Colleges and school labs need a small desktop robot car on which students learn motion control, mapping and machine vision. It must drive forwards, sideways and round its own centre, in any mix, because that is what the courses teach. Students handle it daily on indoor floors and benches. The college owns a class set, repairs it with hex keys and small spanners, and pays for the spares, so worn or broken items must be replaceable singly. It is a middle-priced product: cost matters, but not above repair.

The car carries the college's own experiments on a flat top. It must look ahead with a camera and map a room. A teacher must be able to cut the drives while the student's software runs on.

It must take the single-board computer already in use: 85 x 56 mm, M2.5 holes at 58 x 49 mm, fed with 5 V at up to 3 A. It must also charge from the existing 2 A chargers, which have a 5.5 x 2.1 mm plug.

The maker is a small equipment firm with its own assembly and electronics benches. Around it are ordinary suppliers of sheet work, machining, welding, castings, extrusions, plastic and rubber moulding, printing and coating.

| Target | Value |
|---|---|
| Yearly volume | 1,500 |
| Length x width | 300 x 260 mm at most |
| Height, any aerial folded | 240 mm at most |
| Mass without payload | 5 kg at most |
| Payload on top | 4 kg |
| Top speed, full payload | 1 m/s |
| Running time per charge | 5 h |
| Clearance under the body | 15 mm at least |
| Uneven floor | all wheels stay down with one raised 10 mm |
| Mapping range | 25 m |
| Clear mapping view ahead | 140 degrees at least |
| Battery change | from outside, electronics left in place |

---

**What 4 kg does to a small car**

I allow 4.5 kg for the car, so it weighs 8.5 kg loaded, or 83 N. With the payload at the middle of the top deck, the rear wheels carry most: 14.7 N each from the payload and 11.0 N from the car. I size wheels, shafts and chassis for 26 N a wheel. On a wheel of 37.5 mm radius, 1 m/s needs 255 rpm.

**Going sideways without steering**

Steered wheel modules would need eight motors. Omni wheels would set the motors diagonally and break up the space for the battery. Mecanum wheels keep four motors parallel in a rectangular body, so I take them. Their price is friction: at full load, driving straight takes about 0.024 N m a wheel and sideways about 0.093.

Each wheel is 75 mm across and 32 wide, with ten rollers at 45 degrees. At the hand-over between two rollers, 18 degrees from the middle of each, the wheel's radius is still 37.47 mm, so it runs smoothly. Two stamped plates of zinc-plated steel S500MC hold the rollers in bent tabs. A turned spacer joins them: three screws hold the outer plate, and the hub's three the inner one. Staked rims would cost a pair of plates and the spacer for every bent plate. Each roller is NBR moulded on a brass sleeve, which turns on a stainless tube. An M2 screw clamps the tabs against that tube, so a worn roller is changed by itself.

**Four wheels on an uneven floor**

Mecanum steering needs the push of all four wheels, and on a rigid frame one would lift. Springs would cure that with more parts and a body that leans under load. I let the rear axle rock about a lengthwise pivot instead, 5 degrees each way: 197 mm of track x sin 5° = 17 mm between its wheels. The frame follows the front axle, where lidar and camera sit.

The pivot is two shoulder screws of 7.95 mm in flanged polymer bushes. The front hanger locates the axle with 0.2 mm play each way. The rear one floats 1 mm each way, which takes up the scatter of two bent widths without shims.

**Torque at the wheel**

I buy 12 V, 4 W gearmotors at 30:1, rated 0.1 N m at 345 rpm, which is 1.35 m/s. On a straight motor line, 0.024 N m still gives about 335 rpm at 9.9 V, so speed straight ahead holds as the pack empties. Sideways, 0.093 N m leaves about 275 rpm there, or 1.08 m/s; a winding for 290 rpm would leave only 0.9. Each bridge limits its motor to 1.5 A: 0.50 x 1.5 / 4.2 = 0.18 N m. Four wheels then push 4 x 0.18 / 0.0375 = 19 N, where the slower winding would give 23.

The wheel's middle overhangs the gearbox boss by 26 mm, and the contact with the floor wanders about 10 mm to either side of it. The rollers' side push is greatest when the drives are cut at top speed. Straight ahead on a full pack that is 431 x 12.6 / 12 = 453 rpm without load, less 21 for the load: 432 rpm, where a shorted motor brakes with 0.5 N m, or 13.3 N. The 6 mm shaft then sees (26 x 36 + 13.3 x 37.5) / 21.2 = 68 MPa, and with twice the 26 N, at a rear corner, (52 x 36 + 13.3 x 37.5) / 21.2 = 112 MPa. Even S235 yields only at 235, so I fit no outer bearing yet. The shaft's fatigue and the load on the gearbox's own bearing must still be worked out; that bearing's wear is to be tested. The hub is kept short, and its set screws lie just outside the body, where a key reaches them.

**A tub, and decks above it**

Two motors of 64.5 mm end to end leave 3 mm between their encoders, and that sets the tub's width at 150 mm. The battery stands between the axles, within a wheelbase of 166.

A moulded shell would need a large tool for 1,500 cars a year. I use a laser-cut steel strip, 65 mm high, rolled at four corners and welded at the rear. The main deck lies inside it on welded lugs. The main deck, bottom plate, motor brackets, swing carrier and yoke are 2 mm steel. The two upper decks are 1.5 mm aluminium 5052, each folded from one blank with its own legs, which keeps weight low down. The decks lie 86.5, 138.5 and 186 mm above the floor.

Lidar on the top deck would see all round, but would take the payload's place. I put it on the main deck in the nose. The middle deck's arches cross its scan beside it: their front edge lies at most 7.6 mm ahead of its axis, and the optics reach 7 mm to the side. Over 66 mm that costs 12.5 degrees a side and leaves 155 degrees clear. Behind, the legs, the rear web, some leads and the heads of the board cover's screws cast narrow shadows.

**Tools only where the count pays**

Most sheet parts are laser-cut and bent, so each blank must unfold flat, and clinch nuts replace loose ones. Wheel plates run to 12,000 a year and rollers to 60,000, which justifies press tools and a rubber mould. Posts, pins, spacers and hubs are turned from bar. The nose scoop is moulded ABS, since the strip can't take a pocket at its edge. The teal trims and the control board's cover are cut ABS sheet.

**Five hours, and a stop that code can't override**

A 3S lithium pack of 9.6 Ah holds 11.1 x 9.6 = 107 Wh, or 5.3 h at an average of 20 W. The most the board draws on a full pack is 6 A for motors, 1.5 for the converter and 1.1 for extras: 8.6 A behind a 10 A fuse. Only a manual enable switch turns on the transistor that feeds the motor bridges, and the computer runs on without them. That switch is a red rocker in the rear wall, clear of the payload and 54 mm from the main switch.

The same switch feeds two relays on the control board, which take 0.3 W. When they drop out, they part the motors from their bridges and short them, since a nudge could otherwise roll the car off a bench onto someone. A push of 5 N is 5 x 0.0375 / 4 = 0.047 N m a wheel. With a no-load speed of 431 rpm, that turns a shorted motor at 0.047 / 0.50 x 431 = 40.5 rpm, so the car moves at 0.16 m/s at most.

The charge socket has its own 3 A fuse and an ideal-diode module, which blocks a reversed charger and drops about 0.02 V. A plain diode drops about 0.3 V, which would leave the pack about a tenth short: 0.9 x 5.3 = 4.8 h.

Lidar, camera, computer, switches, relays and aerial are also bought.

**Leads that cross a moving axle**

Each motor has one six-wire lead. These rise through two grommeted side slots and plug into the control board from the sides; the rear pair has slack near the pivot. Camera and lidar leads run under the main deck and climb at the rear, out of the forward scan. Their grommets let USB plugs through. The enable switch's thin lead shares the grommet in the main deck and plugs into the control board from below.

**Built from below, repaired from below**

The skirt's hub slots are open downwards, so both axles go in with their wheels on. The rear axle hangs from the main deck. The front axle comes up on the bottom plate, which two screws hold to the rear posts; the front posts come with it, and the middle deck's front screws hold them later. Control board with its cover, middle deck with computer, and top deck follow, and holes of 6.2 mm let screws and driver through the deck above.

The battery leaves through a hatch with four screws, and a loop in its leads lets it out before it is unplugged. Rear motors slide down out of their carrier once the wheel is off, with their screws reached through holes in the skirt. Removing the whole rear axle means lifting off the upper decks and the control board, which I accept because it should be rare.

**Against the brief**

- Volume, 1,500: processes with few tools suit it, but assembly time, with 60,000 rollers a year to screw in, must be worked out.
- Length and width: met, 265 x 232 mm over lens arcs, switches and the wheels' screws.
- Height: met, 217 mm with the aerial folded.
- Mass: 4.5 kg expected, about 0.2 of it for steel wheel plates instead of aluminium; to be weighed.
- Payload, 4 kg: to be tested at the middle of the deck, missed at its rear corners. The shafts don't yield by calculation, and in the wheel plates' arms I estimate 151 MPa. A full load on a rear corner leans the body onto the swing's stop and puts about twice the 26 N on one wheel, so the arms see 2 x 151 = 302 MPa. Aluminium 5052 would yield at 193; steel S500MC yields at 500. The top deck and its legs aren't worked out, and must be for that corner. Each turn bends the arms afresh, so the wheels also need an endurance run with that load.
- Speed: met by calculation straight ahead, 1.32 m/s even on a nearly empty pack. Sideways, 1.08 rests on estimated friction and leaves out the bridges' voltage drop. It must be measured, and a stronger motor fitted if it falls short.
- Running time: not shown yet. The ideal diode leaves the pack less than 1% short, and the relays raise the average to 20.3 W: 0.99 x 107 / 20.3 = 5.2 h, on an estimated average; to be tested in lessons. Above 21 W the pack must grow.
- Clearance: met with the body level, 18.3 mm under the hatch screws, and about 17.6 with loaded rollers. Missed with a full load on a rear corner: the lean alone brings the skirt's edge to 21.5 - 75 x sin 5° = 15.0 mm, and the rollers' give and the nose, which the lean lifts, bring the rear corner lower still. The front axle asked about below would take that lean away.
- Uneven floor: met, 17 mm, with the payload near the middle; missed with a full load on a rear corner. Question to the buyer: is that worth a new chassis with the front axle rocking instead?
- Mapping range: met by the lidar's rating of 25 m.
- View ahead: met, 155 degrees.
- Battery change: met, a pack of 75 x 64 mm through a window of 77 x 66.
- Computer: fits, on M2.5 posts at 58 x 49 mm; the 5 V converter is planned for just 3 A and must be tested at that.
- Chargers: the 5.5 x 2.1 mm plug fits; the buyer must confirm that they give 12.6 V.
- Camera: met, it looks ahead through a 15.5 mm hole in the nose.
- Drive cut: provided in the circuit; to be tested with software running.
- Repair with keys and spanners: missed for the switches, charge socket, diode and fuse holder, whose tags are soldered. They need plugs.
- Cost: not costed; suppliers' prices are needed before release.

The weak spots are in the wheels. The roller tabs clear the floor by only 1.6 mm, and by an estimated 0.9 at full payload, so thick carpet will catch them. If the buyer has such rooms, which I must ask, the rollers must be thicker. With all of it on a rear corner, about 1.6 - 2 x 0.7 = 0.2 mm is left, and whether they scrape there must be tested. Sideways driving at full load uses 0.093 of the rated 0.10 N m, too close for an estimate: the motors' heat must be measured too.

A ring across the control board could burn, so an ABS plate covers it at a height of 11 mm, too low for a finger of 12 mm. Only the sockets for the computer's leads stand behind its edge. Dust still gets in from the sides. There is no parking brake: the shorted motors slow a nudged car, but on a slope it creeps. That hazard stays open until a brake or chocks are added.

Cutting the drives at top speed brakes the loaded car with up to 4 x 13.3 = 53 N, or 0.64 of its weight. A loose experiment can slide off, so it must be strapped down through the top deck's slots. Whether a tall one tips the car must be worked out and tested, and its height limited to suit.

The model below has neither a top deck worked out for the rear corners nor a rocking front axle, plugs on the switches or a parking brake. These, the other open points and the buyer's answers hold up its release.

design.py (build123d, millimetres) builds the pieces and their assembly, and ends with product, the parts list, where each made piece names the folder of its shop programs. Its other words: bodies: what moves as one, the first standing still; joins: how the copies of a body hold; joints: a tree, each at 0 in the pose drawn; holds_by: the pair that keeps a setting, or hand, or load; lifted: off the floor for this move; stops: copies that meet at the end of a range; couples: gears, screws, belts and cables; rolls: how it runs on the floor; cables: drawn only; order: each copy with the way it comes from, and how far; show: about six seconds of the product at work; along: threaded on before the wire is fixed; carries: the load of its use; yearly: how many are made in a year; spec: the ratings, loads, sizes and flows of such a product; drives: what moves each axis; tools: tool points with their payload; unit: two parts of one bought reducer or screw. Part 1 of 3:

FILE: design.py
"""Desktop mecanum teaching robot. The nose points to -y, the robot's left side to +x."""

from functools import cache
from math import asin, cos, degrees, radians, sin, sqrt, tan

from build123d import *


# ---- Sheet and holes
SHEET, PLATE = 1.5, 2.0  # covers and upper decks; chassis. Inside bend radii equal the thickness
M3_CLEAR, M25_CLEAR, CLINCH_HOLE, CLINCH_M4_HOLE = 3.4, 2.9, 4.2, 5.4
DRIVER_HOLE = 6.2  # lets an M3 screw through on its driver
M3_WIDE = 3.8  # where a screw meets a bent or welded piece
M3_TAP_DRILL, M25_TAP_DRILL = 2.5, 2.05

# ---- Axes
WHEEL_R, WHEEL_W, TRACK = 37.5, 32, 197
FRONT_Y, REAR_Y = -79.5, 86.5
PIVOT_Z, SWING = 56, 5  # the rear axle rocks about y
LIDAR_Y = -89
ANTENNA_X, ANTENNA_Y, ANTENNA_TURN = 59, 114.5, 6

# ---- Tub
LENGTH, WIDTH, CORNER_R = 260, 150, 20
SIDE, END = WIDTH / 2, LENGTH / 2
SKIRT_Z, DECK_Z = 21.5, 86.5
UNDER_DECK = DECK_Z - PLATE
SEAM = 0.2  # butt weld in the rear wall
LENS_Z, LENS_D, LENS_HOLE = 64.5, 14, 15.5
HUB_SLOTS = [(FRONT_Y, 18, WHEEL_R), (REAR_Y, 21, WHEEL_R + 6.5)]  # y, width, centre of the round top
KEY_HOLE = 6.5  # behind the rear wheels, for the motors' screws
RELIEF_FOOT, RELIEF_TOP, RELIEF_H, RELIEF_DEPTH, RELIEF_LAP, RELIEF_DRAFT = 45, 39, 10, 5.5, 5, 1
# Vents as (y, z): tip, middle of the upper edge, middle of the lower edge, centre of the round end
VENTS = [((-17, 56), (0, 68.5), (1.5, 64.5), (16.5, 72)),
         ((-17, 46.5), (3, 58.5), (4.5, 53.5), (24, 60)),
         ((-17, 38.5), (7, 47), (8, 42), (33, 45))]
VENT_TIP_R, VENT_END_R = 0.8, 3
MESH_T, MESH_SIZE, MESH_AT = 0.8, (66, 41), (9.5, 55.5)
MESH_HOLE, MESH_PITCH, MESH_COUNT, MESH_RISE = 2.2, 3.5, (16, 10), 1.5
LUG_W, LUG_H, LUG_L, LUG_R, LUG_HOLE = 16, 8.5, 15, 3, 8.5
TRIM_T, TRIM_BAR, TRIM_Z, TRIM_NOSE_Z, TRIM_ENDS = 1, 4.5, (37.5, 63.5), 57, (-91, -84)
TRIM_START, TRIM_FACING, TRIM_WINDOW, TRIM_KNEE = 23, 30, 38, 68  # degrees round the corner, from the nose
ARC_R, ARC_W, ARC_GAP = 11.5, 2.2, 7
JACK_AT, JACK_HOLE, JACK_L = (-47, 68), 8.3, 13  # (x, z) in the rear wall
SWITCH_AT, SWITCH_CUT, SWITCH_TAGS, SWITCH_L = (-27, 68), (19.2, 13), 7, 17  # the same
ENABLE_AT = (27, 68)  # the same; this switch cuts the drives
FUSE_AT, FUSE_BOX, FUSE_WAYS, FUSE_TAG, FUSE_TAG_OFF = (-37, 39), (32, 16, 14), 20, 5, 12.5  # the same; the fuses are pulled from below

# ---- Main deck
DECK_GAP = 0.5
LEG_Y, LEG_W = 14.5, 19.5
FRONT_LUGS = [(s * (SIDE - SHEET - LUG_HOLE), -78) for s in (1, -1)]
SIDE_FEET = [(s * (SIDE - SHEET - LUG_HOLE), LEG_Y) for s in (1, -1)]
REAR_FEET = [(s * 10, END - SHEET - LUG_HOLE) for s in (1, -1)]
OPENING_AT, OPENING = (-3, 43), (46, 42)
DECK_PASSAGE, MIDDLE_PASSAGE, GROMMET_WALL = (36, 85, 22, 13), (36, 106, 30, 14), 1  # x, y, length, width: the computer's leads rise here, USB plugs first
LEAD_SLOT, SIDE_SLOT_AT, POWER_SLOT_AT = (28, 11), (54, 52), (-35, 113)  # for the motors' leads; for the supply's
LEAD_SLOTS = [(*SIDE_SLOT_AT, 90), (-SIDE_SLOT_AT[0], SIDE_SLOT_AT[1], 90), (*POWER_SLOT_AT, 0)]
DECK_SLOTS = [*[(x, y, *LEAD_SLOT, angle) for x, y, angle in LEAD_SLOTS], (*DECK_PASSAGE, 0), (4, -19, 18, 10, 0)]  # x, y, length, width, angle
CLIPS, CLIP = [(0, -34), (34, -2), (-33, 80)], (18, 12, 11)  # cable clips under the deck
DECK_SPARE = [(-11, -20), (20, -28), (19, -39), (37, -72), (26, 45)]  # for extras
GRILLE_AT, GRILLE_HOLE, GRILLE_PITCH, GRILLE_RINGS = (52, -50), 3.2, 5.5, 3
LIDAR_SCREWS, LIDAR_SOCKET = [(17, -10), (-17, -10), (0, 20)], (0, 8)  # about the lidar's axis
FRONT_POSTS, REAR_POSTS = [(46, -112), (-46, -112)], [(42, 40), (-42, 40)]
POSTS = FRONT_POSTS + REAR_POSTS
POST_AF, POST_THREAD, POST_DRILL = 8, 9, 11.5

# ---- Middle deck and top deck
MIDDLE_Z, TOP_Z = 138.5, 186
ARCH_R, ARCH_W, BAND_W, WINDOW_R, WINDOW_Y = 192.5, 9, 11.5, 13, -3
WEB_W, FOOT_L = 37, 19
BAND_FOOT_W, BAND_FOOT_H, BAND_FOOT_TOE = 14, 8.5, 6
MIDDLE_WINDOWS = [(-10.5, 26, 35, 33, 4), (16, 71, 58, 37, 5), (-50.5, 55, 19, 46, 9), (32, 33, 19, 12, 5.5)]  # x, y, sizes, radius
MIDDLE_HOLES = [(33, 6, 3.4), (37, 117, 3.0), (47, 25, 3.4), (ANTENNA_X, ANTENNA_Y, 6.5)]  # x, y, diameter; mirrored
TOP_FEET = [(57, LEG_Y), (-57, LEG_Y), (0, ANTENNA_Y)]
TOP_FRONT, TOP_CORNER_R, TOP_FOOT_L, TOP_REAR_FOOT_L = -41, 7, 27, 22
TOP_LEG_FRONT, TOP_SWEEP, TOP_KNEE_Z, TOP_KNEE_R = -33, (-11, 171), 156, 12  # the legs' edges: y, (y, z) on the front arc, z, radius
TOP_HOLE_Y, TOP_HOLE_D = 56, 31
TOP_SLOTS = [(63, 56, 26, 11, 90), (-63, 56, 26, 11, 90), (0, -9, 28, 14, 0)]
TOP_HOLES = [(ANTENNA_X, ANTENNA_Y, 6.5), (32, -33, 4.0), (32, -21, 3.0), (41, 9, 2.7), (41, 39, 3.4), (36, 32, 2.2), (29, 32, 2.7),
             (18, 27, 2.2), (36, 60, 2.7), (41, 49, 2.2), (42, 85, 2.7), (36, 92, 2.2), (29, 92, 2.7), (19, 90, 2.2)]  # mirrored
FORK_OUTER, FORK_INNER = [(WEB_W / 2, 147), (32, 171), (43, 180)], [(9, 149), (25, 179)]  # (x, z) of the top deck's rear support

# ---- Gearmotor, 37 mm pattern: M3 on a circle of 31, shaft 6 with a flat, 7 off centre
MOTOR_X, OFFSET, MOTOR_PCD, GEAR_RATIO = 66, 7, 31, 30
GEARBOX_D, GEARBOX_L, CAN_D, CAN_L, ENCODER_L = 36.8, 22, 34.5, 30, 12.5
BOSS_D, BOSS_L, SHAFT_D, SHAFT_L, SHAFT_FLAT, FLAT_L = 12, 6.5, 6, 15.5, 5.4, 12
MOTOR_SCREWS = [(MOTOR_PCD / 2 * cos(radians(a)), OFFSET + MOTOR_PCD / 2 * sin(radians(a))) for a in (0, 60, 120, 180)]
MOTOR_PLUG_AT = (24, -60.5)  # mouth of the encoder's socket: above the shaft, behind the face

# ---- Front axle and battery bay
FLOOR_Z = SKIRT_Z + PLATE
FLOOR_W, FLOOR_Y = 143, (-119, 56)
BRACKET_W, BRACKET_H, BRACKET_FOOT = 50, 41, 27
BRACKET_NUTS = [(x, y) for x in (-9, -20) for y in (-13.5, 13.5)]
BATTERY, BATTERY_Y, BATTERY_PLUG_Z = (75, 64, 43), -10, 30
PLUG_BAY, FINGER_NOTCH, TAB_SLOT = (38, 26), (26, 13), (14, 6)  # width, depth: behind the pack, before it, and in the clamp's tabs
HATCH_W, HATCH_Y, HATCH_TONGUE, HATCH_SCREWS = 82, (-58, 35), (46, 52), (52, 77)  # the tongue covers the plug's bay: its width, y of its end
PAD, PAD_R, PAD_SQUEEZE = (60, 20, 6), 2, 2
CLAMP_W, CLAMP_X, CLAMP_FOOT, CLAMP_TAB, CLAMP_PLAY = 24, 47, 54, 14, 1
ADAPTER_AT, ADAPTER, BOX_SCREWS = (61, 22), (16, 32, 9), 24
FUSE, FUSE_BLADE, FUSE_PITCH, FUSE_SEAT = (3.8, 10.9, 8.8), (0.8, 2.8, 7.5), 8.1, 0.8  # mini blade fuse, ISO 8820-3
FUSE_CLIP, TAG_W, TAG_T = (1.6, 6, 3.6), 4.8, 0.8

# ---- Swing axle
CARRIER_TOP, CARRIER_HALF, CARRIER_WALL_L, CARRIER_END_W, CARRIER_DROP = 12, 22, 112, 42, 23
YOKE_W, STOP_X, STOP_Y, STOP_W = 28, 44, 12.5, 11
YOKE_NUTS = [(x, y) for x in (-7, 7) for y in (-13, 13)]
BUSH_BORE, BUSH_D, BUSH_FLANGE, WASHER = 8, 10, (15, 1), (8.4, 16, 1.6)  # flanged plain bush 8 x 10 x 3; nylon washer M8
PIN_AF, PIN_HEAD, PIN_D, PIN_SEAT, PIN_L = 12, 3.5, 7.95, 5, 10.5
PIN_THREAD, PIN_PITCH, PIN_RELIEF = 4, 0.7, (3, 1.3)
# The front hanger alone locates the axle, between carrier and washer; the rear one floats, and takes up the scatter of both bent widths
PIVOT_PLAY, PIVOT_FLOAT = 0.2, 1
HANGERS = [s * (CARRIER_HALF + gap + BUSH_FLANGE[1] + PLATE) for s, gap in ((-1, PIVOT_PLAY), (1, PIVOT_FLOAT))]  # y of their outer faces

# ---- Mecanum wheel
ROLLERS, ROLLER_ANGLE, ROLLER_PCR, ROLLER_END_D, ROLLER_L = 10, 45, 31, 9.6, 30.2
SLEEVE_D, SLEEVE_BORE, SLEEVE_L = 4, 3, 31.4
AXLE_D, AXLE_BORE, AXLE_SCREW_L = 2.8, 2.2, 40
TAB_SPAN, TAB_END_R, TAB_HOLE = 34.8, 2.6, 2.1  # span over both tabs of a roller; tabs and nuts clear the floor by 1.6
ARM_IN, ARM_OUT, ARM_HEEL, SLIT_W, SLIT_END = 25.5, 33.5, 3.5, 1.7, 4.2
SPACER_D, SPACER_BORE, SPIGOT_D, SPIGOT_LEAD, SPACER_TAP, SPACER_DRILL = 30, 13, 15, 0.3, 9.5, 11.5
SPIGOT_L = 1.2  # ends inside the plate
HUB_PCD, HUB_SCREWS, HUB_SET_Z, HUB_SETS = 23, (0, 120, 240), -4.8, (60, 180)
DOWEL_D, DOWEL_WALL, DOWEL_L, DOWEL_DRILL, SET_SCREW_L = 3.5, 0.35, 4, 3, 4
HUB_BOSS_D, HUB_BOSS_L, HUB_FLANGE, HUB_PILOT_D, HUB_PILOT = 15, 7, 2.5, 12.94, 5.5
# Name, side, y, hand (1: right-hand rollers), angle of the first roller
WHEELS = [("front left", 1, FRONT_Y, 1, 154), ("front right", -1, FRONT_Y, -1, 29), ("rear left", 1, REAR_Y, -1, 151), ("rear right", -1, REAR_Y, 1, 26)]

# ---- Electronics
LIDAR_BASE, LIDAR_HEAD, LIDAR_GAP = (53, 21.5), (35, 14), 0.5
LIDAR_RIB, LIDAR_COVER_PCR, LIDAR_COVER_START = 50, 22, 72  # degrees to the rib; radius and first angle of the cover's three screws
CAMERA, CAMERA_LENS_L, CAMERA_SCREWS = (47, 12.5, 38), 16, (34, 26)
CAMERA_Y = -END + CAMERA_LENS_L
CAMERA_EARS, CAMERA_EAR_W = [(32, -106), (-32, -106)], 14
PCB_T, POST_H = 1.6, 12
HOLE_PATTERN = (58, 49)  # the single-board computer pattern, shared by the control board
BOARD, BOARD_R, BOARD_AT, BOARD_HOLES_Y, BOARD_HOLE = (68, 82), 3, (-3, 52), -11.5, 3.2
BOARD_Z = DECK_Z + POST_H
DISPLAY, DISPLAY_AT, DISPLAY_H, DISPLAY_PINS = (27, 27), (-8, -21), 10.5, 7  # on the control board
RELAY, RELAYS_AT, ENABLE_SOCKET = (15, 7.5, 10), [(-10, 8), (10, 8)], (30, 38)  # the same; the socket is underneath
COVER, COVER_Y, COVER_H, COVER_STUD = (68, 75), -3.5, 11, 6  # over the control board, too low for a finger of 12
MOTOR_SOCKETS = [(1, -22.5, True), (-1, -22.5, True), (1, 27, False), (-1, 27, False)]  # the board's edge, y, underneath; the mouths face out
XH_SOCKET, XH_PINS, XH_PITCH = (17.4, 11.5, 6.1), 9.2, 2.5  # JST S6B-XH-A; its pins lie behind the mouth
XT30_SOCKET, XT30_PINS, XT30_HOLE = (11.6, 15, 6.6), 13, 1.9  # XT30PW, under the middle of the rear edge
MOTOR_LIMIT, MOTOR_STALL, SUPPLY_AMPS, VOLTS = 1.5, 4.2, 10, 12.6  # A in each motor at the bridges' limit and without one; the main fuse; a full pack
LINK_SOCKET, SUPPLY_SOCKET = (-16, 37.5), (16, 37)  # USB and 5 V to the computer
COMPUTER, COMPUTER_AT = (85, 56), (19, 71)
COMPUTER_Z = MIDDLE_Z + POST_H
GPIO_PITCH, GPIO_COUNT = 2.54, (20, 2)
USB_X, USB_YS, USB_ZS, NETWORK_Y, HDMI_Y, POWER_X = -54.5, (-19, -1), (5.5, 13.5), 18, -14, 18  # on the computer
XH_MOUTH, XT30, USB_A, USB_C = (15.7, 4.1), (10.2, 5.2), (12, 4.5), (8.2, 2.4)  # JST XH, XT30, USB type A and type C
XT30_PITCH = 5
PLUG_GRIP = 0.03
SMA_D, SMA_PITCH, SMA_NUT_H = 6.35, 0.706, 4  # SMA: 1/4-36 UNS
ANTENNA_D, ANTENNA_COLLAR, ANTENNA_HINGE, ANTENNA_L, ANTENNA_TIP_D = 9.5, 7, 22.5, 78, 7.5
KNUCKLE_D, KNUCKLE_W = 7, 4

UP, DOWN = (Align.CENTER, Align.CENTER, Align.MIN), (Align.CENTER, Align.CENTER, Align.MAX)


# ---- Sketch helpers
def folded(plane, corners, thickness):
    """Section of a bent sheet: the corners of one face, with the metal on their left."""
    points = [Vector(c) for c in corners]
    ways = [(b - a).normalized() for a, b in zip(points, points[1:])]
    lefts = [Vector(-w.Y, w.X) for w in ways]
    mitres = [lefts[0], *((a + b) / (1 + a.dot(b)) for a, b in zip(lefts, lefts[1:])), lefts[-1]]
    others = [p + m * thickness for p, m in zip(points, mitres)]
    with BuildSketch(plane) as section:
        with BuildLine():
            Polyline(*points, *reversed(others), close=True)
        make_face()
        for a, b, here, other in zip(ways, ways[1:], points[1:], others[1:]):
            outside, inside = (here, other) if a.cross(b).Z > 0 else (other, here)
            fillet(section.vertices().sort_by_distance(outside)[0], 2 * thickness)
            fillet(section.vertices().sort_by_distance(inside)[0], thickness)
    return section.sketch


def profile(plane, corners):
    """Outline through corners (u, v), or (u, v, radius) where they are rounded."""
    with BuildSketch(plane) as outline:
        with BuildLine():
            Polyline(*[c[:2] for c in corners], close=True)
        make_face()
        for u, v, radius in (c for c in corners if len(c) == 3):
            fillet(outline.vertices().sort_by_distance((u, v, 0))[0], radius)
    return outline.sketch


def both_sides(corners):
    """The corners of a right half, followed by their mirror images."""
    return [*corners, *[(-c[0], *c[1:]) for c in reversed(corners)]]


def pattern(centre, size):
    """The four corners of a rectangular hole pattern."""
    return [(centre[0] + i * size[0] / 2, centre[1] + j * size[1] / 2) for i in (1, -1) for j in (1, -1)]


BOARD_HOLES = pattern((0, BOARD_HOLES_Y), HOLE_PATTERN)
BOARD_POSTS = [(BOARD_AT[0] + x, BOARD_AT[1] + y) for x, y in BOARD_HOLES]
COMPUTER_POSTS = pattern(COMPUTER_AT, HOLE_PATTERN)
LIDAR_HOLES = [(x, LIDAR_Y + y) for x, y in LIDAR_SCREWS]
YOKE_HOLES = [(x, REAR_Y + y) for x, y in YOKE_NUTS]
BRACKET_HOLES = [(s * (MOTOR_X + x), FRONT_Y + s * y) for s in (1, -1) for x, y in BRACKET_NUTS]
CLAMP_HOLES = [(s * CLAMP_X, BATTERY_Y) for s in (1, -1)]
BOX_INSERTS = [(0, s * BOX_SCREWS / 2) for s in (1, -1)]
BOX_HOLES = [(ADAPTER_AT[0] + u, ADAPTER_AT[1] + v) for u, v in BOX_INSERTS]
FUSE_INSERTS = [(v, FUSE_BOX[1] / 4) for _, v in BOX_INSERTS]
BLADE_TIP = FUSE_SEAT + FUSE_BLADE[2] - FUSE_BOX[1] / 2
HATCH_HOLES = pattern((0, BATTERY_Y), HATCH_SCREWS)
BATTERY_BACK = BATTERY_Y + BATTERY[1] / 2
CLAMP_H = BATTERY[2] - PLATE + PAD[2] - PAD_SQUEEZE
BAND_EDGE_Y = -(ARCH_R - SHEET) * sin(asin(END / ARCH_R) - asin(BAND_W / (ARCH_R - SHEET)))
STOP_Z = PIVOT_Z + CARRIER_TOP / cos(radians(SWING)) + STOP_X * tan(radians(SWING))


# ---- Tub
def make_skirt():
    """One strip, rolled at four corners and welded at the rear. Heights count from the floor."""
    with BuildPart() as skirt:
        with BuildSketch(Plane.XY.offset(SKIRT_Z)):
            RectangleRounded(WIDTH, LENGTH, CORNER_R)
            RectangleRounded(WIDTH - 2 * SHEET, LENGTH - 2 * SHEET, CORNER_R - SHEET, mode=Mode.SUBTRACT)
            with Locations((0, END)):
                Rectangle(SEAM, 4 * SHEET, mode=Mode.SUBTRACT)
        extrude(amount=DECK_Z - SKIRT_Z)
        with BuildSketch(Plane.YZ):
            for tip, upper, lower, end in VENTS:
                first, last = (Vector(upper) + Vector(lower)) / 2 - Vector(tip), Vector(end) - (Vector(upper) + Vector(lower)) / 2
                first, last = first.normalized().rotate(Axis.Z, 8), last.normalized().rotate(Axis.Z, -8)
                tip_up, end_up = first.rotate(Axis.Z, 90) * VENT_TIP_R, last.rotate(Axis.Z, 90) * VENT_END_R
                tip, end = Vector(tip), Vector(end)
                with BuildLine():
                    ThreePointArc(tip + tip_up, upper, end + end_up)
                    ThreePointArc(end + end_up, end + last * VENT_END_R, end - end_up)
                    ThreePointArc(end - end_up, lower, tip - tip_up)
                    ThreePointArc(tip - tip_up, tip - first * VENT_TIP_R, tip + tip_up)
                make_face()
            for y, width, top in HUB_SLOTS:
                with Locations((y, top / 2)):
                    SlotCenterToCenter(top, width, rotation=90)
            with Locations((REAR_Y, WHEEL_R)), Locations(*MOTOR_SCREWS):
                Circle(KEY_HOLE / 2)
        extrude(amount=WIDTH, both=True, mode=Mode.SUBTRACT)
        with BuildSketch(Plane.XZ):
            Polygon(*both_sides([(RELIEF_FOOT, SKIRT_Z), (RELIEF_TOP, SKIRT_Z + RELIEF_H)]), align=None)
            with Locations((0, LENS_Z)):
                Circle(LENS_HOLE / 2)
        extrude(amount=END, mode=Mode.SUBTRACT)
        with BuildSketch(Plane.XZ):
            with Locations(JACK_AT):
                Circle(JACK_HOLE / 2)
            with Locations(SWITCH_AT, ENABLE_AT):
                Rectangle(*SWITCH_CUT)
            with Locations(FUSE_AT), Locations(*FUSE_INSERTS):
                Circle(M25_CLEAR / 2)
        extrude(amount=-END, mode=Mode.SUBTRACT)
    return skirt.part


def make_skirt_lug():
    """Welded inside the skirt; the main deck lies on it. Origin on top, in the nut's axis."""
    with BuildPart() as lug:
        extrude(folded(Plane.XZ, [(LUG_HOLE, -LUG_H), (LUG_HOLE, 0), (LUG_HOLE - LUG_L, 0)], SHEET), amount=LUG_W / 2, both=True)
        fillet(lug.edges().filter_by(Axis.Z).group_by(Axis.X)[0], LUG_R)
        Hole(CLINCH_HOLE / 2)
    return lug.part


def make_vent_mesh():
    with BuildPart() as mesh:
        with BuildSketch():
            Rectangle(*MESH_SIZE)
            with Locations((0, MESH_RISE)), GridLocations(MESH_PITCH, MESH_PITCH, *MESH_COUNT):
                Circle(MESH_HOLE / 2, mode=Mode.SUBTRACT)
        extrude(amount=MESH_T)
    return mesh.part


def relief_pocket(wall):
    """The scoop under the nose, grown by a wall; its mouth lies on y = 0."""
    slope, flare = RELIEF_DEPTH / RELIEF_H, (RELIEF_FOOT - RELIEF_TOP) / RELIEF_H
    depth = RELIEF_DEPTH + wall * sqrt(1 + slope ** 2)
    foot = RELIEF_FOOT + wall * sqrt(1 + flare ** 2 + (flare / slope) ** 2)
    ridge = foot - flare * depth / slope
    a, b, c = (foot, 0, 0), (ridge, depth, 0), (ridge, 0, depth / slope)
    d, e, f = [(-x, y, z) for x, y, z in (a, b, c)]
    return Solid(Shell([Face(Wire.make_polygon(side)) for side in ((a, b, c), (d, f, e), (b, e, f, c), (a, c, f, d), (a, d, e, b))]))


def make_nose_scoop():
    """Closes the notch in the nose from behind. A moulding, since the strip takes no pocket at its edge"""
    with BuildPart() as scoop:
        rim = both_sides([(RELIEF_FOOT + 1.6 * RELIEF_LAP, 0), (RELIEF_TOP + RELIEF_LAP, RELIEF_H + 1.6 * RELIEF_LAP, 3)])
        extrude(profile(Plane.XZ, rim), amount=SHEET, dir=(0, 1, 0))
        add(relief_pocket(SHEET))
        add(relief_pocket(0), mode=Mode.SUBTRACT)
        extrude(profile(Plane.YZ, [(0, 0), (10, 0), (10, 10 * tan(radians(RELIEF_DRAFT)))]), amount=SIDE, both=True, mode=Mode.SUBTRACT)
    return scoop.part


@cache
def make_left_trim():
    """Teal loop round the nose's corner. Origin on the floor, in the corner's axis."""
    low, high = TRIM_Z
    low_end, high_end = (y + END - CORNER_R for y in TRIM_ENDS)
    middle = CORNER_R + TRIM_T / 2
    front, bar, knee = (middle * sin(radians(a - TRIM_FACING)) for a in (TRIM_START, TRIM_WINDOW, TRIM_KNEE))
    with BuildPart() as trim:
        with BuildSketch(Plane.XY.offset(low)):
            Circle(CORNER_R + TRIM_T)
            Circle(CORNER_R, mode=Mode.SUBTRACT)
            Rectangle(2 * CORNER_R, 2 * CORNER_R, align=(Align.MIN, Align.MAX), mode=Mode.INTERSECT)
            with Locations((middle, high_end / 2)):
                Rectangle(TRIM_T, high_end)
        extrude(amount=high - low)
        facing = Plane.XZ.rotated((0, 0, TRIM_FACING))
        outline = [(front, low, 5), (3 * CORNER_R, low), (3 * CORNER_R, high), (knee, high, 18), (front, TRIM_NOSE_Z, 3.5)]
        extrude(profile(facing, outline), amount=2 * CORNER_R, both=True, mode=Mode.INTERSECT)
        window = [(bar, low + TRIM_BAR, 1.5), (3 * CORNER_R, low + TRIM_BAR), (3 * CORNER_R, high - TRIM_BAR), (knee + 1, high - TRIM_BAR, 13), (bar, TRIM_NOSE_Z - 2.5, 1.5)]
        extrude(profile(facing, window), amount=2 * CORNER_R, both=True, mode=Mode.SUBTRACT)
        with Locations((CORNER_R, low_end, low)):  # stops short of the hub
            Box(CORNER_R, CORNER_R, 3 * TRIM_BAR, align=(Align.CENTER, Align.MIN, Align.CENTER), mode=Mode.SUBTRACT)
    return trim.part


def make_right_trim():
    left = make_left_trim()
    with BuildPart() as trim:
        add(left)
        mirror(about=Plane.YZ, mode=Mode.REPLACE)
    return trim.part


def make_lens_arc():
    half = 90 - degrees(asin((ARC_GAP + ARC_W) / 2 / ARC_R))
    with BuildPart() as arc:
        with BuildSketch():
            with BuildLine(mode=Mode.PRIVATE) as spine:
                CenterArc((0, 0), ARC_R, -half, 2 * half)
            SlotArc(spine.wire(), ARC_W)
        extrude(amount=TRIM_T)
    return arc.part


def make_main_deck():
    """Lies flush inside the skirt; z = 0 is its top."""
    inset = SHEET + DECK_GAP
    rings = range(-GRILLE_RINGS, GRILLE_RINGS + 1)
    with BuildPart() as deck:
        with BuildSketch():
            RectangleRounded(WIDTH - 2 * inset, LENGTH - 2 * inset, CORNER_R - inset)
            with Locations(OPENING_AT):
                RectangleRounded(*OPENING, 2, mode=Mode.SUBTRACT)
            with Locations((LIDAR_SOCKET[0], LIDAR_Y + LIDAR_SOCKET[1])):
                RectangleRounded(16, 9, 2, mode=Mode.SUBTRACT)
            for x, y, length, width, angle in DECK_SLOTS:
                with Locations((x, y)):
                    SlotOverall(length, width, rotation=angle, mode=Mode.SUBTRACT)
            with Locations(GRILLE_AT), Locations(*[(GRILLE_PITCH * i * sin(radians(60)), GRILLE_PITCH * (j + i / 2)) for i in rings for j in rings if i + j in rings]):
                Circle(GRILLE_HOLE / 2, mode=Mode.SUBTRACT)
            with Locations(*FRONT_LUGS, *SIDE_FEET, *REAR_FEET, *CAMERA_EARS):
                Circle(M3_WIDE / 2, mode=Mode.SUBTRACT)
            with Locations(*POSTS, *BOARD_POSTS, *YOKE_HOLES, *DECK_SPARE):
                Circle(M3_CLEAR / 2, mode=Mode.SUBTRACT)
            with Locations(*LIDAR_HOLES):
                Circle(M25_CLEAR / 2, mode=Mode.SUBTRACT)
        extrude(amount=-PLATE)
    return deck.part


# ---- Upper decks
def make_middle_deck():
    """Deck, rolled arches with their nose band, two legs and the rear web in one blank; z = 0 is its top."""
    drop, bend, sweep = MIDDLE_Z - DECK_Z, 2 * SHEET, degrees(asin(END / ARCH_R))
    roll_axis = Axis((0, 0, -ARCH_R), (1, 0, 0))
    leg_front, leg_back = LEG_Y - LEG_W / 2 - SHEET, LEG_Y + LEG_W / 2 + SHEET
    nose = Pos(0, 0, -ARCH_R) * Rot(sweep, 0, 0) * Pos(0, 0, ARCH_R)
    with BuildPart() as deck:
        outline = [(SIDE, 0), (SIDE, leg_front), (SIDE - bend - 1, leg_front), (SIDE - bend - 1, leg_back), (SIDE, leg_back),
                   (SIDE, END, CORNER_R), (WEB_W / 2 + SHEET, END), (WEB_W / 2 + SHEET, END - bend - 1)]
        extrude(profile(Plane.XY, both_sides(outline)), amount=SHEET, dir=(0, 0, -1))
        with BuildSketch(Plane.XZ):
            Rectangle(WIDTH, SHEET, align=(Align.CENTER, Align.MAX))
        revolve(axis=roll_axis, revolution_arc=sweep)
        # The window between the arches and the band's corners are cut square to the sheet
        with BuildSketch():
            with Locations((0, WINDOW_Y)):
                RectangleRounded(WIDTH - 2 * ARCH_W, 100, WINDOW_R, align=(Align.CENTER, Align.MAX))
        extrude(amount=-drop, mode=Mode.SUBTRACT)
        with BuildSketch(Plane(nose)):
            with Locations((0, BAND_W)):
                RectangleRounded(WIDTH - 2 * ARCH_W, 80, WINDOW_R, align=(Align.CENTER, Align.MIN))
        extrude(amount=25, both=True, mode=Mode.SUBTRACT)
        with BuildSketch(Plane(nose)):
            Rectangle(WIDTH + 2, 2 * CORNER_R)
            RectangleRounded(WIDTH, 4 * CORNER_R, CORNER_R, align=(Align.CENTER, Align.MIN), mode=Mode.SUBTRACT)
        extrude(amount=5, both=True, mode=Mode.SUBTRACT)
        leg = extrude(folded(Plane.XZ.offset(-LEG_Y), [(SIDE - FOOT_L, -drop), (SIDE, -drop), (SIDE, 0), (SIDE - 2 * bend, 0)], SHEET), amount=LEG_W / 2, both=True, mode=Mode.PRIVATE)
        add([leg, leg.mirror(Plane.YZ)])
        extrude(folded(Plane.YZ, [(END - FOOT_L, -drop), (END, -drop), (END, 0), (END - 2 * bend, 0)], SHEET), amount=WEB_W / 2, both=True)
        with BuildSketch():
            for x, y, width, length, radius in MIDDLE_WINDOWS:
                with Locations((x, y)):
                    RectangleRounded(width, length, radius)
            with Locations(MIDDLE_PASSAGE[:2]):
                SlotOverall(*MIDDLE_PASSAGE[2:])
            for x, y, d in MIDDLE_HOLES:
                with Locations((x, y), (-x, y)):
                    Circle(d / 2)
            for places, d in ((TOP_FEET, CLINCH_HOLE), (COMPUTER_POSTS, M25_CLEAR), (SIDE_FEET + REAR_FEET, DRIVER_HOLE)):
                with Locations(*places):
                    Circle(d / 2)
        extrude(amount=-SHEET, mode=Mode.SUBTRACT)
        with BuildSketch(Plane.XY.offset(-drop)):
            with Locations(*SIDE_FEET, *REAR_FEET):
                Circle(M3_WIDE / 2)
        extrude(amount=SHEET, mode=Mode.SUBTRACT)
    return deck.part


def make_band_foot():
    """Welded behind the nose band, which a hand may lift the robot by. Origin on the main deck, in a front post's axis."""
    heel = BAND_EDGE_Y - FRONT_POSTS[0][1]
    with BuildPart() as foot:
        extrude(folded(Plane.YZ, [(heel, BAND_FOOT_H), (heel, 0), (BAND_FOOT_TOE, 0)], SHEET), amount=BAND_FOOT_W / 2, both=True)
        fillet(foot.edges().filter_by(Axis.Z).group_by(Axis.Y)[-1], 3)
        Hole(M3_WIDE / 2)
    return foot.part


def make_top_deck():
    """Deck with two swept legs and a forked rear support; z = 0 is its top."""
    drop, bend = TOP_Z - MIDDLE_Z, 2 * SHEET
    leg_front, leg_back, fork_top = LEG_Y - LEG_W / 2, LEG_Y + LEG_W / 2, FORK_OUTER[-1][0]
    with BuildPart() as leg:
        extrude(folded(Plane.XZ, [(SIDE - TOP_FOOT_L, -drop), (SIDE, -drop), (SIDE, 0), (SIDE - 2 * bend, 0)], SHEET), amount=END, both=True)
        with BuildSketch(Plane.YZ) as side:
            with BuildLine():
                Polyline((leg_front, bend + 1 - drop), (leg_front, -drop), (leg_back, -drop), (leg_back, TOP_KNEE_Z - TOP_Z),
                         (WINDOW_Y, -bend - 0.5), (WINDOW_Y, 0), (TOP_LEG_FRONT, 0), (TOP_LEG_FRONT, -bend - 0.5))
                ThreePointArc((TOP_LEG_FRONT, -bend - 0.5), (TOP_SWEEP[0], TOP_SWEEP[1] - TOP_Z), (leg_front, bend + 1 - drop))
            make_face()
            fillet(side.vertices().sort_by_distance((leg_back, TOP_KNEE_Z - TOP_Z, 0))[0], TOP_KNEE_R)
        extrude(amount=WIDTH, both=True, mode=Mode.INTERSECT)
    with BuildPart() as fork:
        extrude(folded(Plane.YZ, [(END - TOP_REAR_FOOT_L, -drop), (END, -drop), (END, 0), (END - 2 * bend, 0)], SHEET), amount=fork_top, both=True)
        outline = both_sides([(WEB_W / 2, -drop), *[(x, z - TOP_Z) for x, z in FORK_OUTER], (fork_top, 0)])
        extrude(profile(Plane.XZ, outline), amount=LENGTH, both=True, mode=Mode.INTERSECT)
        extrude(profile(Plane.XZ, both_sides([(x, z - TOP_Z, 3) for x, z in FORK_INNER])), amount=LENGTH, both=True, mode=Mode.SUBTRACT)
    with BuildPart() as deck:
        outline = [(SIDE - bend - 1, TOP_FRONT, TOP_CORNER_R), (SIDE - bend - 1, WINDOW_Y + SHEET), (SIDE, WINDOW_Y + SHEET),
                   (SIDE, END, CORNER_R), (fork_top + SHEET, END), (fork_top + SHEET, END - bend - 1)]
        extrude(profile(Plane.XY, both_sides(outline)), amount=SHEET, dir=(0, 0, -1))
        add([leg.part, leg.part.mirror(Plane.YZ), fork.part])
        with BuildSketch():
            with Locations((0, TOP_HOLE_Y)):
                Circle(TOP_HOLE_D / 2)
            for x, y, length, width, angle in TOP_SLOTS:
                with Locations((x, y)):
                    SlotOverall(length, width, rotation=angle)
            for x, y, d in TOP_HOLES:
                with Locations((x, y), (-x, y)):
                    Circle(d / 2)
            with Locations(*TOP_FEET):
                Circle(DRIVER_HOLE / 2)
        extrude(amount=-SHEET, mode=Mode.SUBTRACT)
        with BuildSketch(Plane.XY.offset(-drop)):
            with Locations(*TOP_FEET):
                Circle(M3_WIDE / 2)
        extrude(amount=SHEET, mode=Mode.SUBTRACT)
    return deck.part


# ---- Chassis
def make_bottom_plate():
    """Carries the front axle, and closes the tub as far as the swing axle. The battery comes out through its window, between finger and thumb."""
    with BuildPart() as plate:
        with BuildSketch():
            with Locations((0, sum(FLOOR_Y) / 2)):
                RectangleRounded(FLOOR_W, FLOOR_Y[1] - FLOOR_Y[0], 10)
            with Locations((0, BATTERY_Y)):
                RectangleRounded(BATTERY[0] + 2 * CLAMP_PLAY, BATTERY[1] + 2 * CLAMP_PLAY, 2, mode=Mode.SUBTRACT)
            for s, (width, depth) in ((1, PLUG_BAY), (-1, FINGER_NOTCH)):
                with Locations((0, BATTERY_Y + s * BATTERY[1] / 2)):
                    RectangleRounded(width, 2 * depth, 6, mode=Mode.SUBTRACT)
            for places, d in ((POSTS + BRACKET_HOLES, M3_CLEAR), (CLAMP_HOLES, M3_WIDE), (HATCH_HOLES, CLINCH_HOLE)):
                with Locations(*places):
                    Circle(d / 2, mode=Mode.SUBTRACT)
            with Locations(*BOX_HOLES):
                Circle(M25_CLEAR / 2, mode=Mode.SUBTRACT)
            with Locations((0, FRONT_Y)), GridLocations(10, 0, 7, 1):  # air for the motors
                SlotOverall(36, 5, rotation=90, mode=Mode.SUBTRACT)
        extrude(amount=PLATE)
    return plate.part


def make_battery_hatch():
    """The pack stands on it; z = 0 lies against the bottom plate."""
    (front, rear), (tongue, end) = HATCH_Y, HATCH_TONGUE
    with BuildPart() as hatch:
        outline = both_sides([(HATCH_W / 2, front, 6), (HATCH_W / 2, rear, 6), (tongue / 2, rear, 3), (tongue / 2, end, 6)])
        extrude(profile(Plane.XY, outline), amount=SHEET, dir=(0, 0, -1))
        with Locations(*HATCH_HOLES):
            Hole(M3_CLEAR / 2)
    return hatch.part


def make_chassis_post():
    length = UNDER_DECK - FLOOR_Z
    with BuildPart() as post:
        with BuildSketch():
            RegularPolygon(POST_AF / 2, 6, major_radius=False)
        extrude(amount=length)
        with Locations((0, 0, 0), (0, 0, length)):
            Cylinder(1.5, 2 * POST_THREAD, mode=Mode.SUBTRACT)
            Cylinder(M3_TAP_DRILL / 2, 2 * POST_DRILL, mode=Mode.SUBTRACT)
    return post.part


def make_motor_bracket():
    """Origin on the bottom plate, under the gearbox's face; the shaft points to +x."""
    shaft_z = WHEEL_R - FLOOR_Z
    with BuildPart() as bracket:
        extrude(folded(Plane.XZ, [(-BRACKET_FOOT, 0), (PLATE, 0), (PLATE, BRACKET_H)], PLATE), amount=BRACKET_W / 2, both=True)
        fillet(bracket.edges().filter_by(Axis.X).group_by(Axis.Z)[-1], 10)
        fillet(bracket.edges().filter_by(Axis.Z).group_by(Axis.X)[0], 3)
        Box(12, 16, 10, mode=Mode.SUBTRACT)  # the gearbox's rim dips into the bend
        with BuildSketch(Plane.YZ):
            with Locations((0, shaft_z)):
                Circle(BOSS_D / 2 + 0.1)
                with Locations(*MOTOR_SCREWS):
                    Circle(M3_CLEAR / 2)
        extrude(amount=PLATE, mode=Mode.SUBTRACT)
        with Locations(*BRACKET_NUTS):
            Hole(CLINCH_HOLE / 2)
    return bracket.part


def make_battery_clamp():
    """A hat across the pack, with a tab over each of its other two sides. Their slots clear the plug of a pack that lies upside down."""
    x, y, top = BATTERY[0] / 2 + CLAMP_PLAY + SHEET, BATTERY[1] / 2 + CLAMP_PLAY + SHEET, CLAMP_H + SHEET
    with BuildPart() as clamp:
        hat = [(CLAMP_FOOT, SHEET), (x, SHEET), (x, top), (-x, top), (-x, SHEET), (-CLAMP_FOOT, SHEET)]
        extrude(folded(Plane.XZ, hat, SHEET), amount=CLAMP_W / 2, both=True)
        extrude(folded(Plane.YZ, [(y, top - CLAMP_TAB), (y, top), (-y, top), (-y, top - CLAMP_TAB)], SHEET), amount=CLAMP_W / 2, both=True)
        with BuildSketch(Plane.XZ):
            with Locations((0, top - CLAMP_TAB)):
                RectangleRounded(TAB_SLOT[0], 2 * TAB_SLOT[1], 1.5)
        extrude(amount=y, both=True, mode=Mode.SUBTRACT)
        with Locations((CLAMP_X, 0), (-CLAMP_X, 0)):
            Hole(CLINCH_HOLE / 2)
    return clamp.part


def make_battery_pad():
    with BuildPart() as pad:
        with BuildSketch():
            RectangleRounded(PAD[0], PAD[1], PAD_R)
        extrude(amount=PAD[2])
    return pad.part


def make_camera_bracket():
    """Origin under the main deck, in the plane of the camera's front."""
    lens_z, ear_x = LENS_Z - UNDER_DECK, CAMERA_EARS[0][0]
    outer, inner, low = ear_x + CAMERA_EAR_W / 2, ear_x - CAMERA_EAR_W / 2, lens_z - CAMERA[2] / 2
    with BuildPart() as bracket:
        extrude(folded(Plane.YZ, [(14.5, 0), (-SHEET, 0), (-SHEET, low)], SHEET), amount=outer, both=True)
        outline = both_sides([(inner, low, 3), (outer, -14, 3), (outer, 0), (inner, 0), (inner, -2 * SHEET - 0.5)])
        extrude(profile(Plane.XZ, outline), amount=20, both=True, mode=Mode.INTERSECT)
        with BuildSketch(Plane.XZ):
            with Locations((0, lens_z)):
                Circle(LENS_D / 2 + 0.15)
                with GridLocations(*CAMERA_SCREWS, 2, 2):
                    Circle(M25_CLEAR / 2)
        extrude(amount=SHEET, mode=Mode.SUBTRACT)
        with Locations(*[(x, y - CAMERA_Y) for x, y in CAMERA_EARS]):
            Hole(CLINCH_HOLE / 2)
    return bracket.part


def make_swing_carrier():
    """Channel for the two rear motors; origin in the pivot. The motors slide up into its end plates."""
    top, end, shaft_z, wall = CARRIER_TOP, MOTOR_X + PLATE, WHEEL_R - PIVOT_Z, CARRIER_WALL_L / 2
    with BuildPart() as walls:
        extrude(folded(Plane.YZ, [(CARRIER_HALF, -top), (CARRIER_HALF, top), (-CARRIER_HALF, top), (-CARRIER_HALF, -top)], PLATE), amount=wall, both=True)
        extrude(profile(Plane.XZ, both_sides([(10, -9, 10), (wall, 0, 3), (wall, top)])), amount=2 * CARRIER_HALF, both=True, mode=Mode.INTERSECT)
    with BuildPart() as carrier:
        extrude(folded(Plane.XZ, [(end, -CARRIER_DROP), (end, top), (-end, top), (-end, -CARRIER_DROP)], PLATE), amount=CARRIER_END_W / 2, both=True)
        fillet(carrier.edges().filter_by(Axis.X).group_by(Axis.Z)[0], 8)
        with Locations((0, CARRIER_HALF), (0, -CARRIER_HALF)):  # bend reliefs
            Box(CARRIER_WALL_L + 2 * PLATE, 5 * PLATE, 4 * top, mode=Mode.SUBTRACT)
        add(walls.part)
        with BuildSketch(Plane.YZ):
            with Locations((0, shaft_z)):
                with Locations((0, -10)):
                    SlotCenterToCenter(20, BOSS_D + 0.2, rotation=90)
                with Locations(*MOTOR_SCREWS):
                    Circle(M3_CLEAR / 2)
        extrude(amount=end, both=True, mode=Mode.SUBTRACT)
        with BuildSketch():  # the motors' plugs pass here
            RectangleRounded(30, 20, 3)
        extrude(amount=top, mode=Mode.SUBTRACT)
        Cylinder(CLINCH_M4_HOLE / 2, 4 * CARRIER_HALF, rotation=(90, 0, 0), mode=Mode.SUBTRACT)
    return carrier.part


def make_pivot_yoke():
    """Two hangers with the bushes' seats, and two tabs that stop the swing; z = 0 lies against the main deck."""
    pivot_z, stop_z, half = PIVOT_Z - UNDER_DECK, STOP_Z - UNDER_DECK, YOKE_W / 2
    front, rear = HANGERS
    with BuildPart() as yoke:
        extrude(folded(Plane.YZ, [(rear, pivot_z - half), (rear, 0), (front, 0), (front, pivot_z - half)], PLATE), amount=half, both=True)
        fillet(yoke.edges().filter_by(Axis.Y).group_by(Axis.Z)[0], half - 1)
        extrude(folded(Plane.XZ.offset(-STOP_Y), [(STOP_X, stop_z), (STOP_X, 0), (-STOP_X, 0), (-STOP_X, stop_z)], PLATE), amount=STOP_W / 2, both=True)
        with Locations((0, 0, pivot_z)):
            Cylinder(BUSH_D / 2, 4 * rear, rotation=(90, 0, 0), mode=Mode.SUBTRACT)
        with Locations(*YOKE_NUTS):
            Hole(CLINCH_HOLE / 2)
    return yoke.part

def make_pivot_pin():
    """Shoulder screw, drawn tight against the carrier; z = 0 is under the head."""
    seat, neck, thread, run_out = PIN_D / 2, PIN_RELIEF[0] / 2, PIN_THREAD / 2, -PIN_SEAT - PIN_RELIEF[1]
    with BuildPart() as pin:
        with BuildSketch():
            RegularPolygon(PIN_AF / 2, 6, major_radius=False)
        extrude(amount=PIN_HEAD)
        revolve(profile(Plane.XZ, [(0, 0), (seat, 0), (seat, 0.3 - PIN_SEAT), (seat - 0.3, -PIN_SEAT), (neck, -PIN_SEAT),
                                   (neck, run_out), (thread, run_out), (thread, 0.5 - PIN_L), (thread - 0.5, -PIN_L), (0, -PIN_L)]), Axis.Z)
    return pin.part


def make_pivot_bush():
    """z = 0 is the face of the flange that lies against the hanger."""
    with BuildPart() as bush:
        Cylinder(BUSH_FLANGE[0] / 2, BUSH_FLANGE[1], align=DOWN)
        Cylinder(BUSH_D / 2 + 0.02, PLATE, align=UP)
        chamfer(bush.edges().group_by(Axis.Z)[-1], 0.3)
        Hole(BUSH_BORE / 2)
    return bush.part


# ---- Mecanum wheel: z is the axle, the first roller lies on +x
@cache
def make_right_hand_plate():
    """z = 0 is the outer face; the ten tabs turn down. Both plates of a wheel are alike. Only the hole on +x takes the spring pin."""
    lean, pitch = radians(ROLLER_ANGLE), 360 / ROLLERS
    eye = Vector(ROLLER_PCR, TAB_SPAN / 2 * sin(lean), TAB_SPAN / 2 * cos(lean) - WHEEL_W / 2)
    setback = 2 * SHEET * tan(lean / 2)
    root, tab_l = eye.Y + eye.Z / tan(lean) - setback, -eye.Z / sin(lean) - setback
    arm = [Vector(ARM_OUT, ARM_HEEL), Vector(ARM_OUT, root), Vector(ARM_IN, root), Vector(ARM_IN, SLIT_END),
           Vector(ARM_IN - SLIT_W / 2, SLIT_END - SLIT_W / 2), Vector(ARM_IN - SLIT_W, SLIT_END)]
    with BuildPart() as tab:
        with BuildSketch(Plane.XZ.offset(-root)):
            with Locations((ARM_IN, 0)):
                Rectangle(ARM_OUT - ARM_IN, SHEET, align=(Align.MIN, Align.MAX))
        revolve(axis=Axis((0, root, -2 * SHEET), (-1, 0, 0)), revolution_arc=ROLLER_ANGLE)
        with BuildSketch(Plane(eye, x_dir=(1, 0, 0), z_dir=(0, sin(lean), cos(lean)))):
            inner, outer = Vector(ARM_IN - ROLLER_PCR, -tab_l), Vector(ARM_OUT - ROLLER_PCR, -tab_l)
            touch = [p.normalized().rotate(Axis.Z, way * (90 - degrees(asin(TAB_END_R / p.length)))) * TAB_END_R for p, way in ((outer, 1), (inner, -1))]
            with BuildLine():
                Polyline(touch[1], inner, outer, touch[0])
                ThreePointArc(touch[0], (0, TAB_END_R), touch[1])
            make_face()
            Circle(TAB_HOLE / 2, mode=Mode.SUBTRACT)
        extrude(amount=-SHEET)
    with BuildPart() as plate:
        with BuildSketch():
            with BuildLine():
                for k in range(ROLLERS):
                    points = [p.rotate(Axis.Z, k * pitch) for p in arm]
                    Polyline(*points[:4])
                    ThreePointArc(*points[3:])
                    Line(points[-1], arm[0].rotate(Axis.Z, (k + 1) * pitch))
            make_face()
            with PolarLocations(HUB_PCD / 2, len(HUB_SCREWS)):
                Circle(M25_CLEAR / 2, mode=Mode.SUBTRACT)
            with Locations((HUB_PCD / 2, 0)):  # the pin lines it down to the size of the other two
                Circle(DOWEL_D / 2, mode=Mode.SUBTRACT)
        extrude(amount=-SHEET)
        with PolarLocations(0, ROLLERS):
            add(tab.part)
        Hole(SPIGOT_D / 2 + 0.05)
    return plate.part


def make_left_hand_plate():
    right = make_right_hand_plate()
    with BuildPart() as plate:
        add(right)
        mirror(about=Plane.XZ, mode=Mode.REPLACE)
    return plate.part


def make_wheel_spacer():
    """A spring pin in each shoulder clocks a plate, and three screws hold it. Both ends are alike, and take the hub."""
    shoulder, bore, spigot, lead_in = WHEEL_W / 2 - SHEET, SPACER_BORE / 2, SPIGOT_D / 2, SPIGOT_LEAD
    top = shoulder + SPIGOT_L
    half = [(SPACER_D / 2, shoulder), (spigot, shoulder), (spigot, top - lead_in), (spigot - lead_in, top), (bore + lead_in, top), (bore, top - lead_in)]
    with BuildPart() as spacer:
        revolve(profile(Plane.XZ, [*half, *[(r, -z) for r, z in reversed(half)]]), Axis.Z)
        for end in (Plane.XY, Plane.XY.rotated((180, 0, 0))):
            with Locations(end.offset(shoulder)):
                with PolarLocations(HUB_PCD / 2, len(HUB_SCREWS)):
                    Cylinder(1.25, SPACER_TAP, align=DOWN, mode=Mode.SUBTRACT)
                    Cylinder(M25_TAP_DRILL / 2, SPACER_DRILL, align=DOWN, mode=Mode.SUBTRACT)
                with Locations((HUB_PCD / 2, 0)):
                    Cylinder(DOWEL_D / 2, DOWEL_DRILL, align=DOWN, mode=Mode.SUBTRACT)
    return spacer.part


def make_spring_pin():
    """ISO 13337; a hub screw passes through it."""
    with BuildPart() as pin:
        Cylinder(DOWEL_D / 2 + 0.02, DOWEL_L, align=DOWN)
        Hole(DOWEL_D / 2 - DOWEL_WALL)
    return pin.part


def make_wheel_hub():
    """z = 0 lies against the inner plate. One set screw bears on the shaft's flat."""
    pilot, boss, flange, bore, back = HUB_PILOT_D / 2, HUB_BOSS_D / 2, SPACER_D / 2, SHAFT_D / 2, -HUB_FLANGE - HUB_BOSS_L
    with BuildPart() as hub:
        revolve(profile(Plane.XZ, [(bore, back + 0.4), (bore + 0.4, back), (boss - 0.4, back), (boss, back + 0.4), (boss, -HUB_FLANGE), (flange, -HUB_FLANGE), (flange, 0),
                                   (pilot, 0), (pilot, HUB_PILOT - 0.5), (pilot - 0.5, HUB_PILOT), (bore, HUB_PILOT)]), Axis.Z)
        with PolarLocations(HUB_PCD / 2, len(HUB_SCREWS)):
            Hole(M25_CLEAR / 2)
        for angle in HUB_SETS:
            with Locations(Pos(0, 0, HUB_SET_Z) * Rot(0, 0, angle) * Rot(0, 90, 0)):
                Cylinder(1.5, HUB_BOSS_D, align=UP, mode=Mode.SUBTRACT)
    return hub.part


def make_roller():
    """Rubber barrel, 80 Shore A; its crown follows the wheel's round."""
    half = ROLLER_L / 2
    with BuildPart() as roller:
        with BuildSketch(Plane.XZ):
            with BuildLine():
                Polyline((ROLLER_END_D / 2, half), (SLEEVE_D / 2, half), (SLEEVE_D / 2, -half), (ROLLER_END_D / 2, -half))
                ThreePointArc((ROLLER_END_D / 2, -half), (WHEEL_R - ROLLER_PCR, 0), (ROLLER_END_D / 2, half))
            make_face()
        revolve(axis=Axis.Z)
    return roller.part


def make_roller_sleeve():
    """The roller's core and plain bearing."""
    with BuildPart() as sleeve:
        Cylinder(SLEEVE_D / 2, SLEEVE_L)
        Hole(SLEEVE_BORE / 2)
    return sleeve.part


def make_roller_pin():
    """The roller runs on this tube. A screw through it clamps both tabs against its ends, at 0.08 N m."""
    with BuildPart() as pin:
        Cylinder(AXLE_D / 2, TAB_SPAN - 2 * SHEET)
        Hole(AXLE_BORE / 2)
    return pin.part


# ---- Gearmotor, bought: origin on the face, in the shaft's axis
def make_motor_case():
    with BuildPart() as case:
        with Locations((0, OFFSET)):
            Cylinder(GEARBOX_D / 2, GEARBOX_L, align=DOWN)
            Cylinder(CAN_D / 2, GEARBOX_L + CAN_L, align=DOWN)
            with Locations((0, 0, -4)):
                Cylinder(GEARBOX_D / 2 - 1, GEARBOX_L - 6, align=DOWN, mode=Mode.SUBTRACT)
            with Locations((0, 0, -GEARBOX_L - 2)):
                Cylinder(12, CAN_L - 4, align=DOWN, mode=Mode.SUBTRACT)
            with Locations((0, 0, -5)):
                Cylinder(1.05, GEARBOX_L + CAN_L, align=DOWN, mode=Mode.SUBTRACT)
            with PolarLocations(MOTOR_PCD / 2, 6):
                Cylinder(1.5, 4, align=DOWN, mode=Mode.SUBTRACT)
        Cylinder(BOSS_D / 2, BOSS_L, align=UP)
        chamfer(case.edges().group_by(Axis.Z)[-1], 0.6)
        Cylinder(SHAFT_D / 2 + 0.02, 2 * BOSS_L, mode=Mode.SUBTRACT)
    return case.part


def make_motor_shaft():
    """Output shaft with its last gear; the flat faces +x."""
    tip = BOSS_L + SHAFT_L
    with BuildPart() as shaft:
        Cylinder(SHAFT_D / 2 - 0.015, tip, align=UP)
        chamfer(shaft.edges().group_by(Axis.Z)[-1], 0.4)
        Cylinder(SHAFT_D / 2 - 0.015, 5, align=DOWN)
        with Locations((0, 0, -4.1)):
            Cylinder(9.5, 4, align=DOWN)
        with Locations((SHAFT_FLAT - SHAFT_D / 2, 0, tip)):
            Box(SHAFT_D, SHAFT_D, FLAT_L, align=(Align.MIN, Align.CENTER, Align.MAX), mode=Mode.SUBTRACT)
    return shaft.part


def make_motor_rotor():
    """Pinion, armature and the encoder's magnet on one shaft."""
    back = GEARBOX_L + CAN_L + ENCODER_L
    with BuildPart() as rotor:
        for d, start, end in ((2, 8.3, back), (4.5, 8.3, GEARBOX_L - 2.2), (23, GEARBOX_L + 2.2, GEARBOX_L + CAN_L - 2.2), (14, back - 5.5, back - 1.5)):
            with Locations((0, 0, -start)):
                Cylinder(d / 2, end - start, align=DOWN)
    return rotor.part


def make_encoder_board():
    """Stands on the motor's two terminals, with the sensor and a six-pin socket (JST XH)."""
    back, (mouth, socket_z) = -GEARBOX_L - CAN_L, MOTOR_PLUG_AT
    with BuildPart() as board:
        with Locations((11, OFFSET, back), (-11, OFFSET, back)):
            Box(1, 3, 5, align=DOWN)
        with Locations((0, OFFSET, back - 4)):
            Cylinder(15, PCB_T, align=DOWN)
            Cylinder(2.5, PCB_T, align=DOWN, mode=Mode.SUBTRACT)
        with Locations((0, OFFSET - 10, back - 4 - PCB_T)):
            Box(5, 4, 3, align=DOWN)
        with Locations((0, mouth, socket_z)):
            Box(17.4, 7, 5.8, align=(Align.CENTER, Align.MAX, Align.CENTER))
            Box(XH_MOUTH[0], 5, XH_MOUTH[1], align=(Align.CENTER, Align.MAX, Align.CENTER), mode=Mode.SUBTRACT)
    return board.part


def make_motor_plug():
    with BuildPart() as plug:
        Box(XH_MOUTH[0] + PLUG_GRIP, XH_MOUTH[1], 5, align=DOWN)
        Box(17.3, XH_MOUTH[1], 2.5, align=UP)
    return plug.part


def edge_socket(size, mouth, depth, pins, pin_d):
    """Lies on a board at z = 0, with its mouth on y = 0, facing +y; its pins come out behind."""
    width, length, high = size
    with BuildPart() as socket:
        Box(width, length, high, align=(Align.CENTER, Align.MAX, Align.MIN))
        with Locations((0, 0, high / 2)):
            Box(mouth[0], 2 * depth, mouth[1], mode=Mode.SUBTRACT)
        with Locations((0, -length, 0)):
            Box(width - 2, 2 * (length - depth - 2), high, align=UP, mode=Mode.SUBTRACT)
        for x, y in pins:
            with Locations((x, y, 0)):
                Box(pin_d, pin_d, high / 2, align=UP)
            with Locations((x, y - pin_d / 2, high / 2)):
                Box(pin_d, -y - depth - 1, pin_d, align=(Align.CENTER, Align.MIN, Align.CENTER))
    return socket.part


def make_motor_socket():
    return edge_socket(XH_SOCKET, XH_MOUTH, 5, [((k - 2.5) * XH_PITCH, -XH_PINS) for k in range(6)], 0.64)


def make_power_socket():
    return edge_socket(XT30_SOCKET, XT30, 6, [(s * XT30_PITCH / 2, -XT30_PINS) for s in (1, -1)], 1.6)


# ---- Sensors, supply and computer, bought
def make_lidar_base():
    d, high = LIDAR_BASE
    with BuildPart() as base:
        Cylinder(d / 2, high, align=UP)
        fillet(base.edges().group_by(Axis.Z)[-1], 1.2)
        with Locations(Rot(0, 0, LIDAR_RIB) * Pos(d / 2, 0, high - 1)):  # rib and tab at the zero mark
            Box(2, 6, high - 1, align=DOWN)
            Box(4.5, 4, 3.5, align=DOWN)
        with Locations((0, 0, high - 2)), PolarLocations(LIDAR_COVER_PCR, 3, LIDAR_COVER_START):  # the cover's screws, sunk in its shoulder
            Cylinder(2.2, 2, align=UP, mode=Mode.SUBTRACT)
            Cylinder(1.7, 1.3, align=UP)
            with Locations((0, 0, 0.5)), PolarLocations(0, 2, angular_range=180):
                Box(2, 0.5, 1, align=UP, mode=Mode.SUBTRACT)
        with Locations((0, 0, high)):
            Cylinder(6.1, 8, align=DOWN, mode=Mode.SUBTRACT)
        with Locations(*LIDAR_SCREWS):
            Cylinder(1.25, 6, align=UP, mode=Mode.SUBTRACT)
        with Locations(LIDAR_SOCKET):
            Box(10, 5, 3, align=DOWN)
    return base.part


def make_lidar_head():
    d, high = LIDAR_HEAD
    with BuildPart() as head:
        Cone(d / 2, d / 2 - 0.7, high, align=UP)
        fillet(head.edges().group_by(Axis.Z)[-1], 0.8)
        Cylinder(6, 8, align=DOWN)
        with Locations((4, d / 2, high / 2), (-4, d / 2, high / 2)):  # sender and receiver
            Cylinder(3, 6, rotation=(90, 0, 0), mode=Mode.SUBTRACT)
    return head.part


def make_camera():
    """The lens points to +z from the front of the case."""
    with BuildPart() as camera:
        with BuildSketch():
            RectangleRounded(CAMERA[0], CAMERA[2], 3)
        extrude(amount=-CAMERA[1])
        Cylinder(LENS_D / 2, CAMERA_LENS_L, align=UP)
        chamfer(camera.edges().group_by(Axis.Z)[-1], 0.5)
        with Locations((0, 0, CAMERA_LENS_L)):
            Cylinder(4.5, 2, align=DOWN, mode=Mode.SUBTRACT)
            Cone(4.5, 5.7, 0.6, align=DOWN, mode=Mode.SUBTRACT)
        with GridLocations(*CAMERA_SCREWS, 2, 2):
            Cylinder(1.25, 6, align=DOWN, mode=Mode.SUBTRACT)
        with Locations((20, 12, -CAMERA[1])):
            Box(7, 4, 3, align=DOWN)  # four-pin socket
    return camera.part


def make_camera_lens():
    with BuildPart() as lens:
        Cylinder(4.5, 1.8, align=UP)
        fillet(lens.edges().group_by(Axis.Z)[-1], 0.5)
    return lens.part


def make_battery():
    with BuildPart() as pack:
        Box(*BATTERY, align=UP)
        fillet(pack.edges(), 3)
        with Locations((0, BATTERY[1] / 2, BATTERY_PLUG_Z - SKIRT_Z)):
            Box(XT30[0], 12, XT30[1], mode=Mode.SUBTRACT)
    return pack.part


def make_battery_plug():
    with BuildPart() as plug:
        Box(XT30[0] + PLUG_GRIP, 6, XT30[1], align=(Align.CENTER, Align.MAX, Align.CENTER))
        Box(XT30[0], 8, XT30[1], align=(Align.CENTER, Align.MIN, Align.CENTER))
        with GridLocations(XT30_PITCH, 0, 2, 1):  # a way for each pole
            Cylinder(1.3, 16, rotation=(90, 0, 0), mode=Mode.SUBTRACT)
    return plug.part
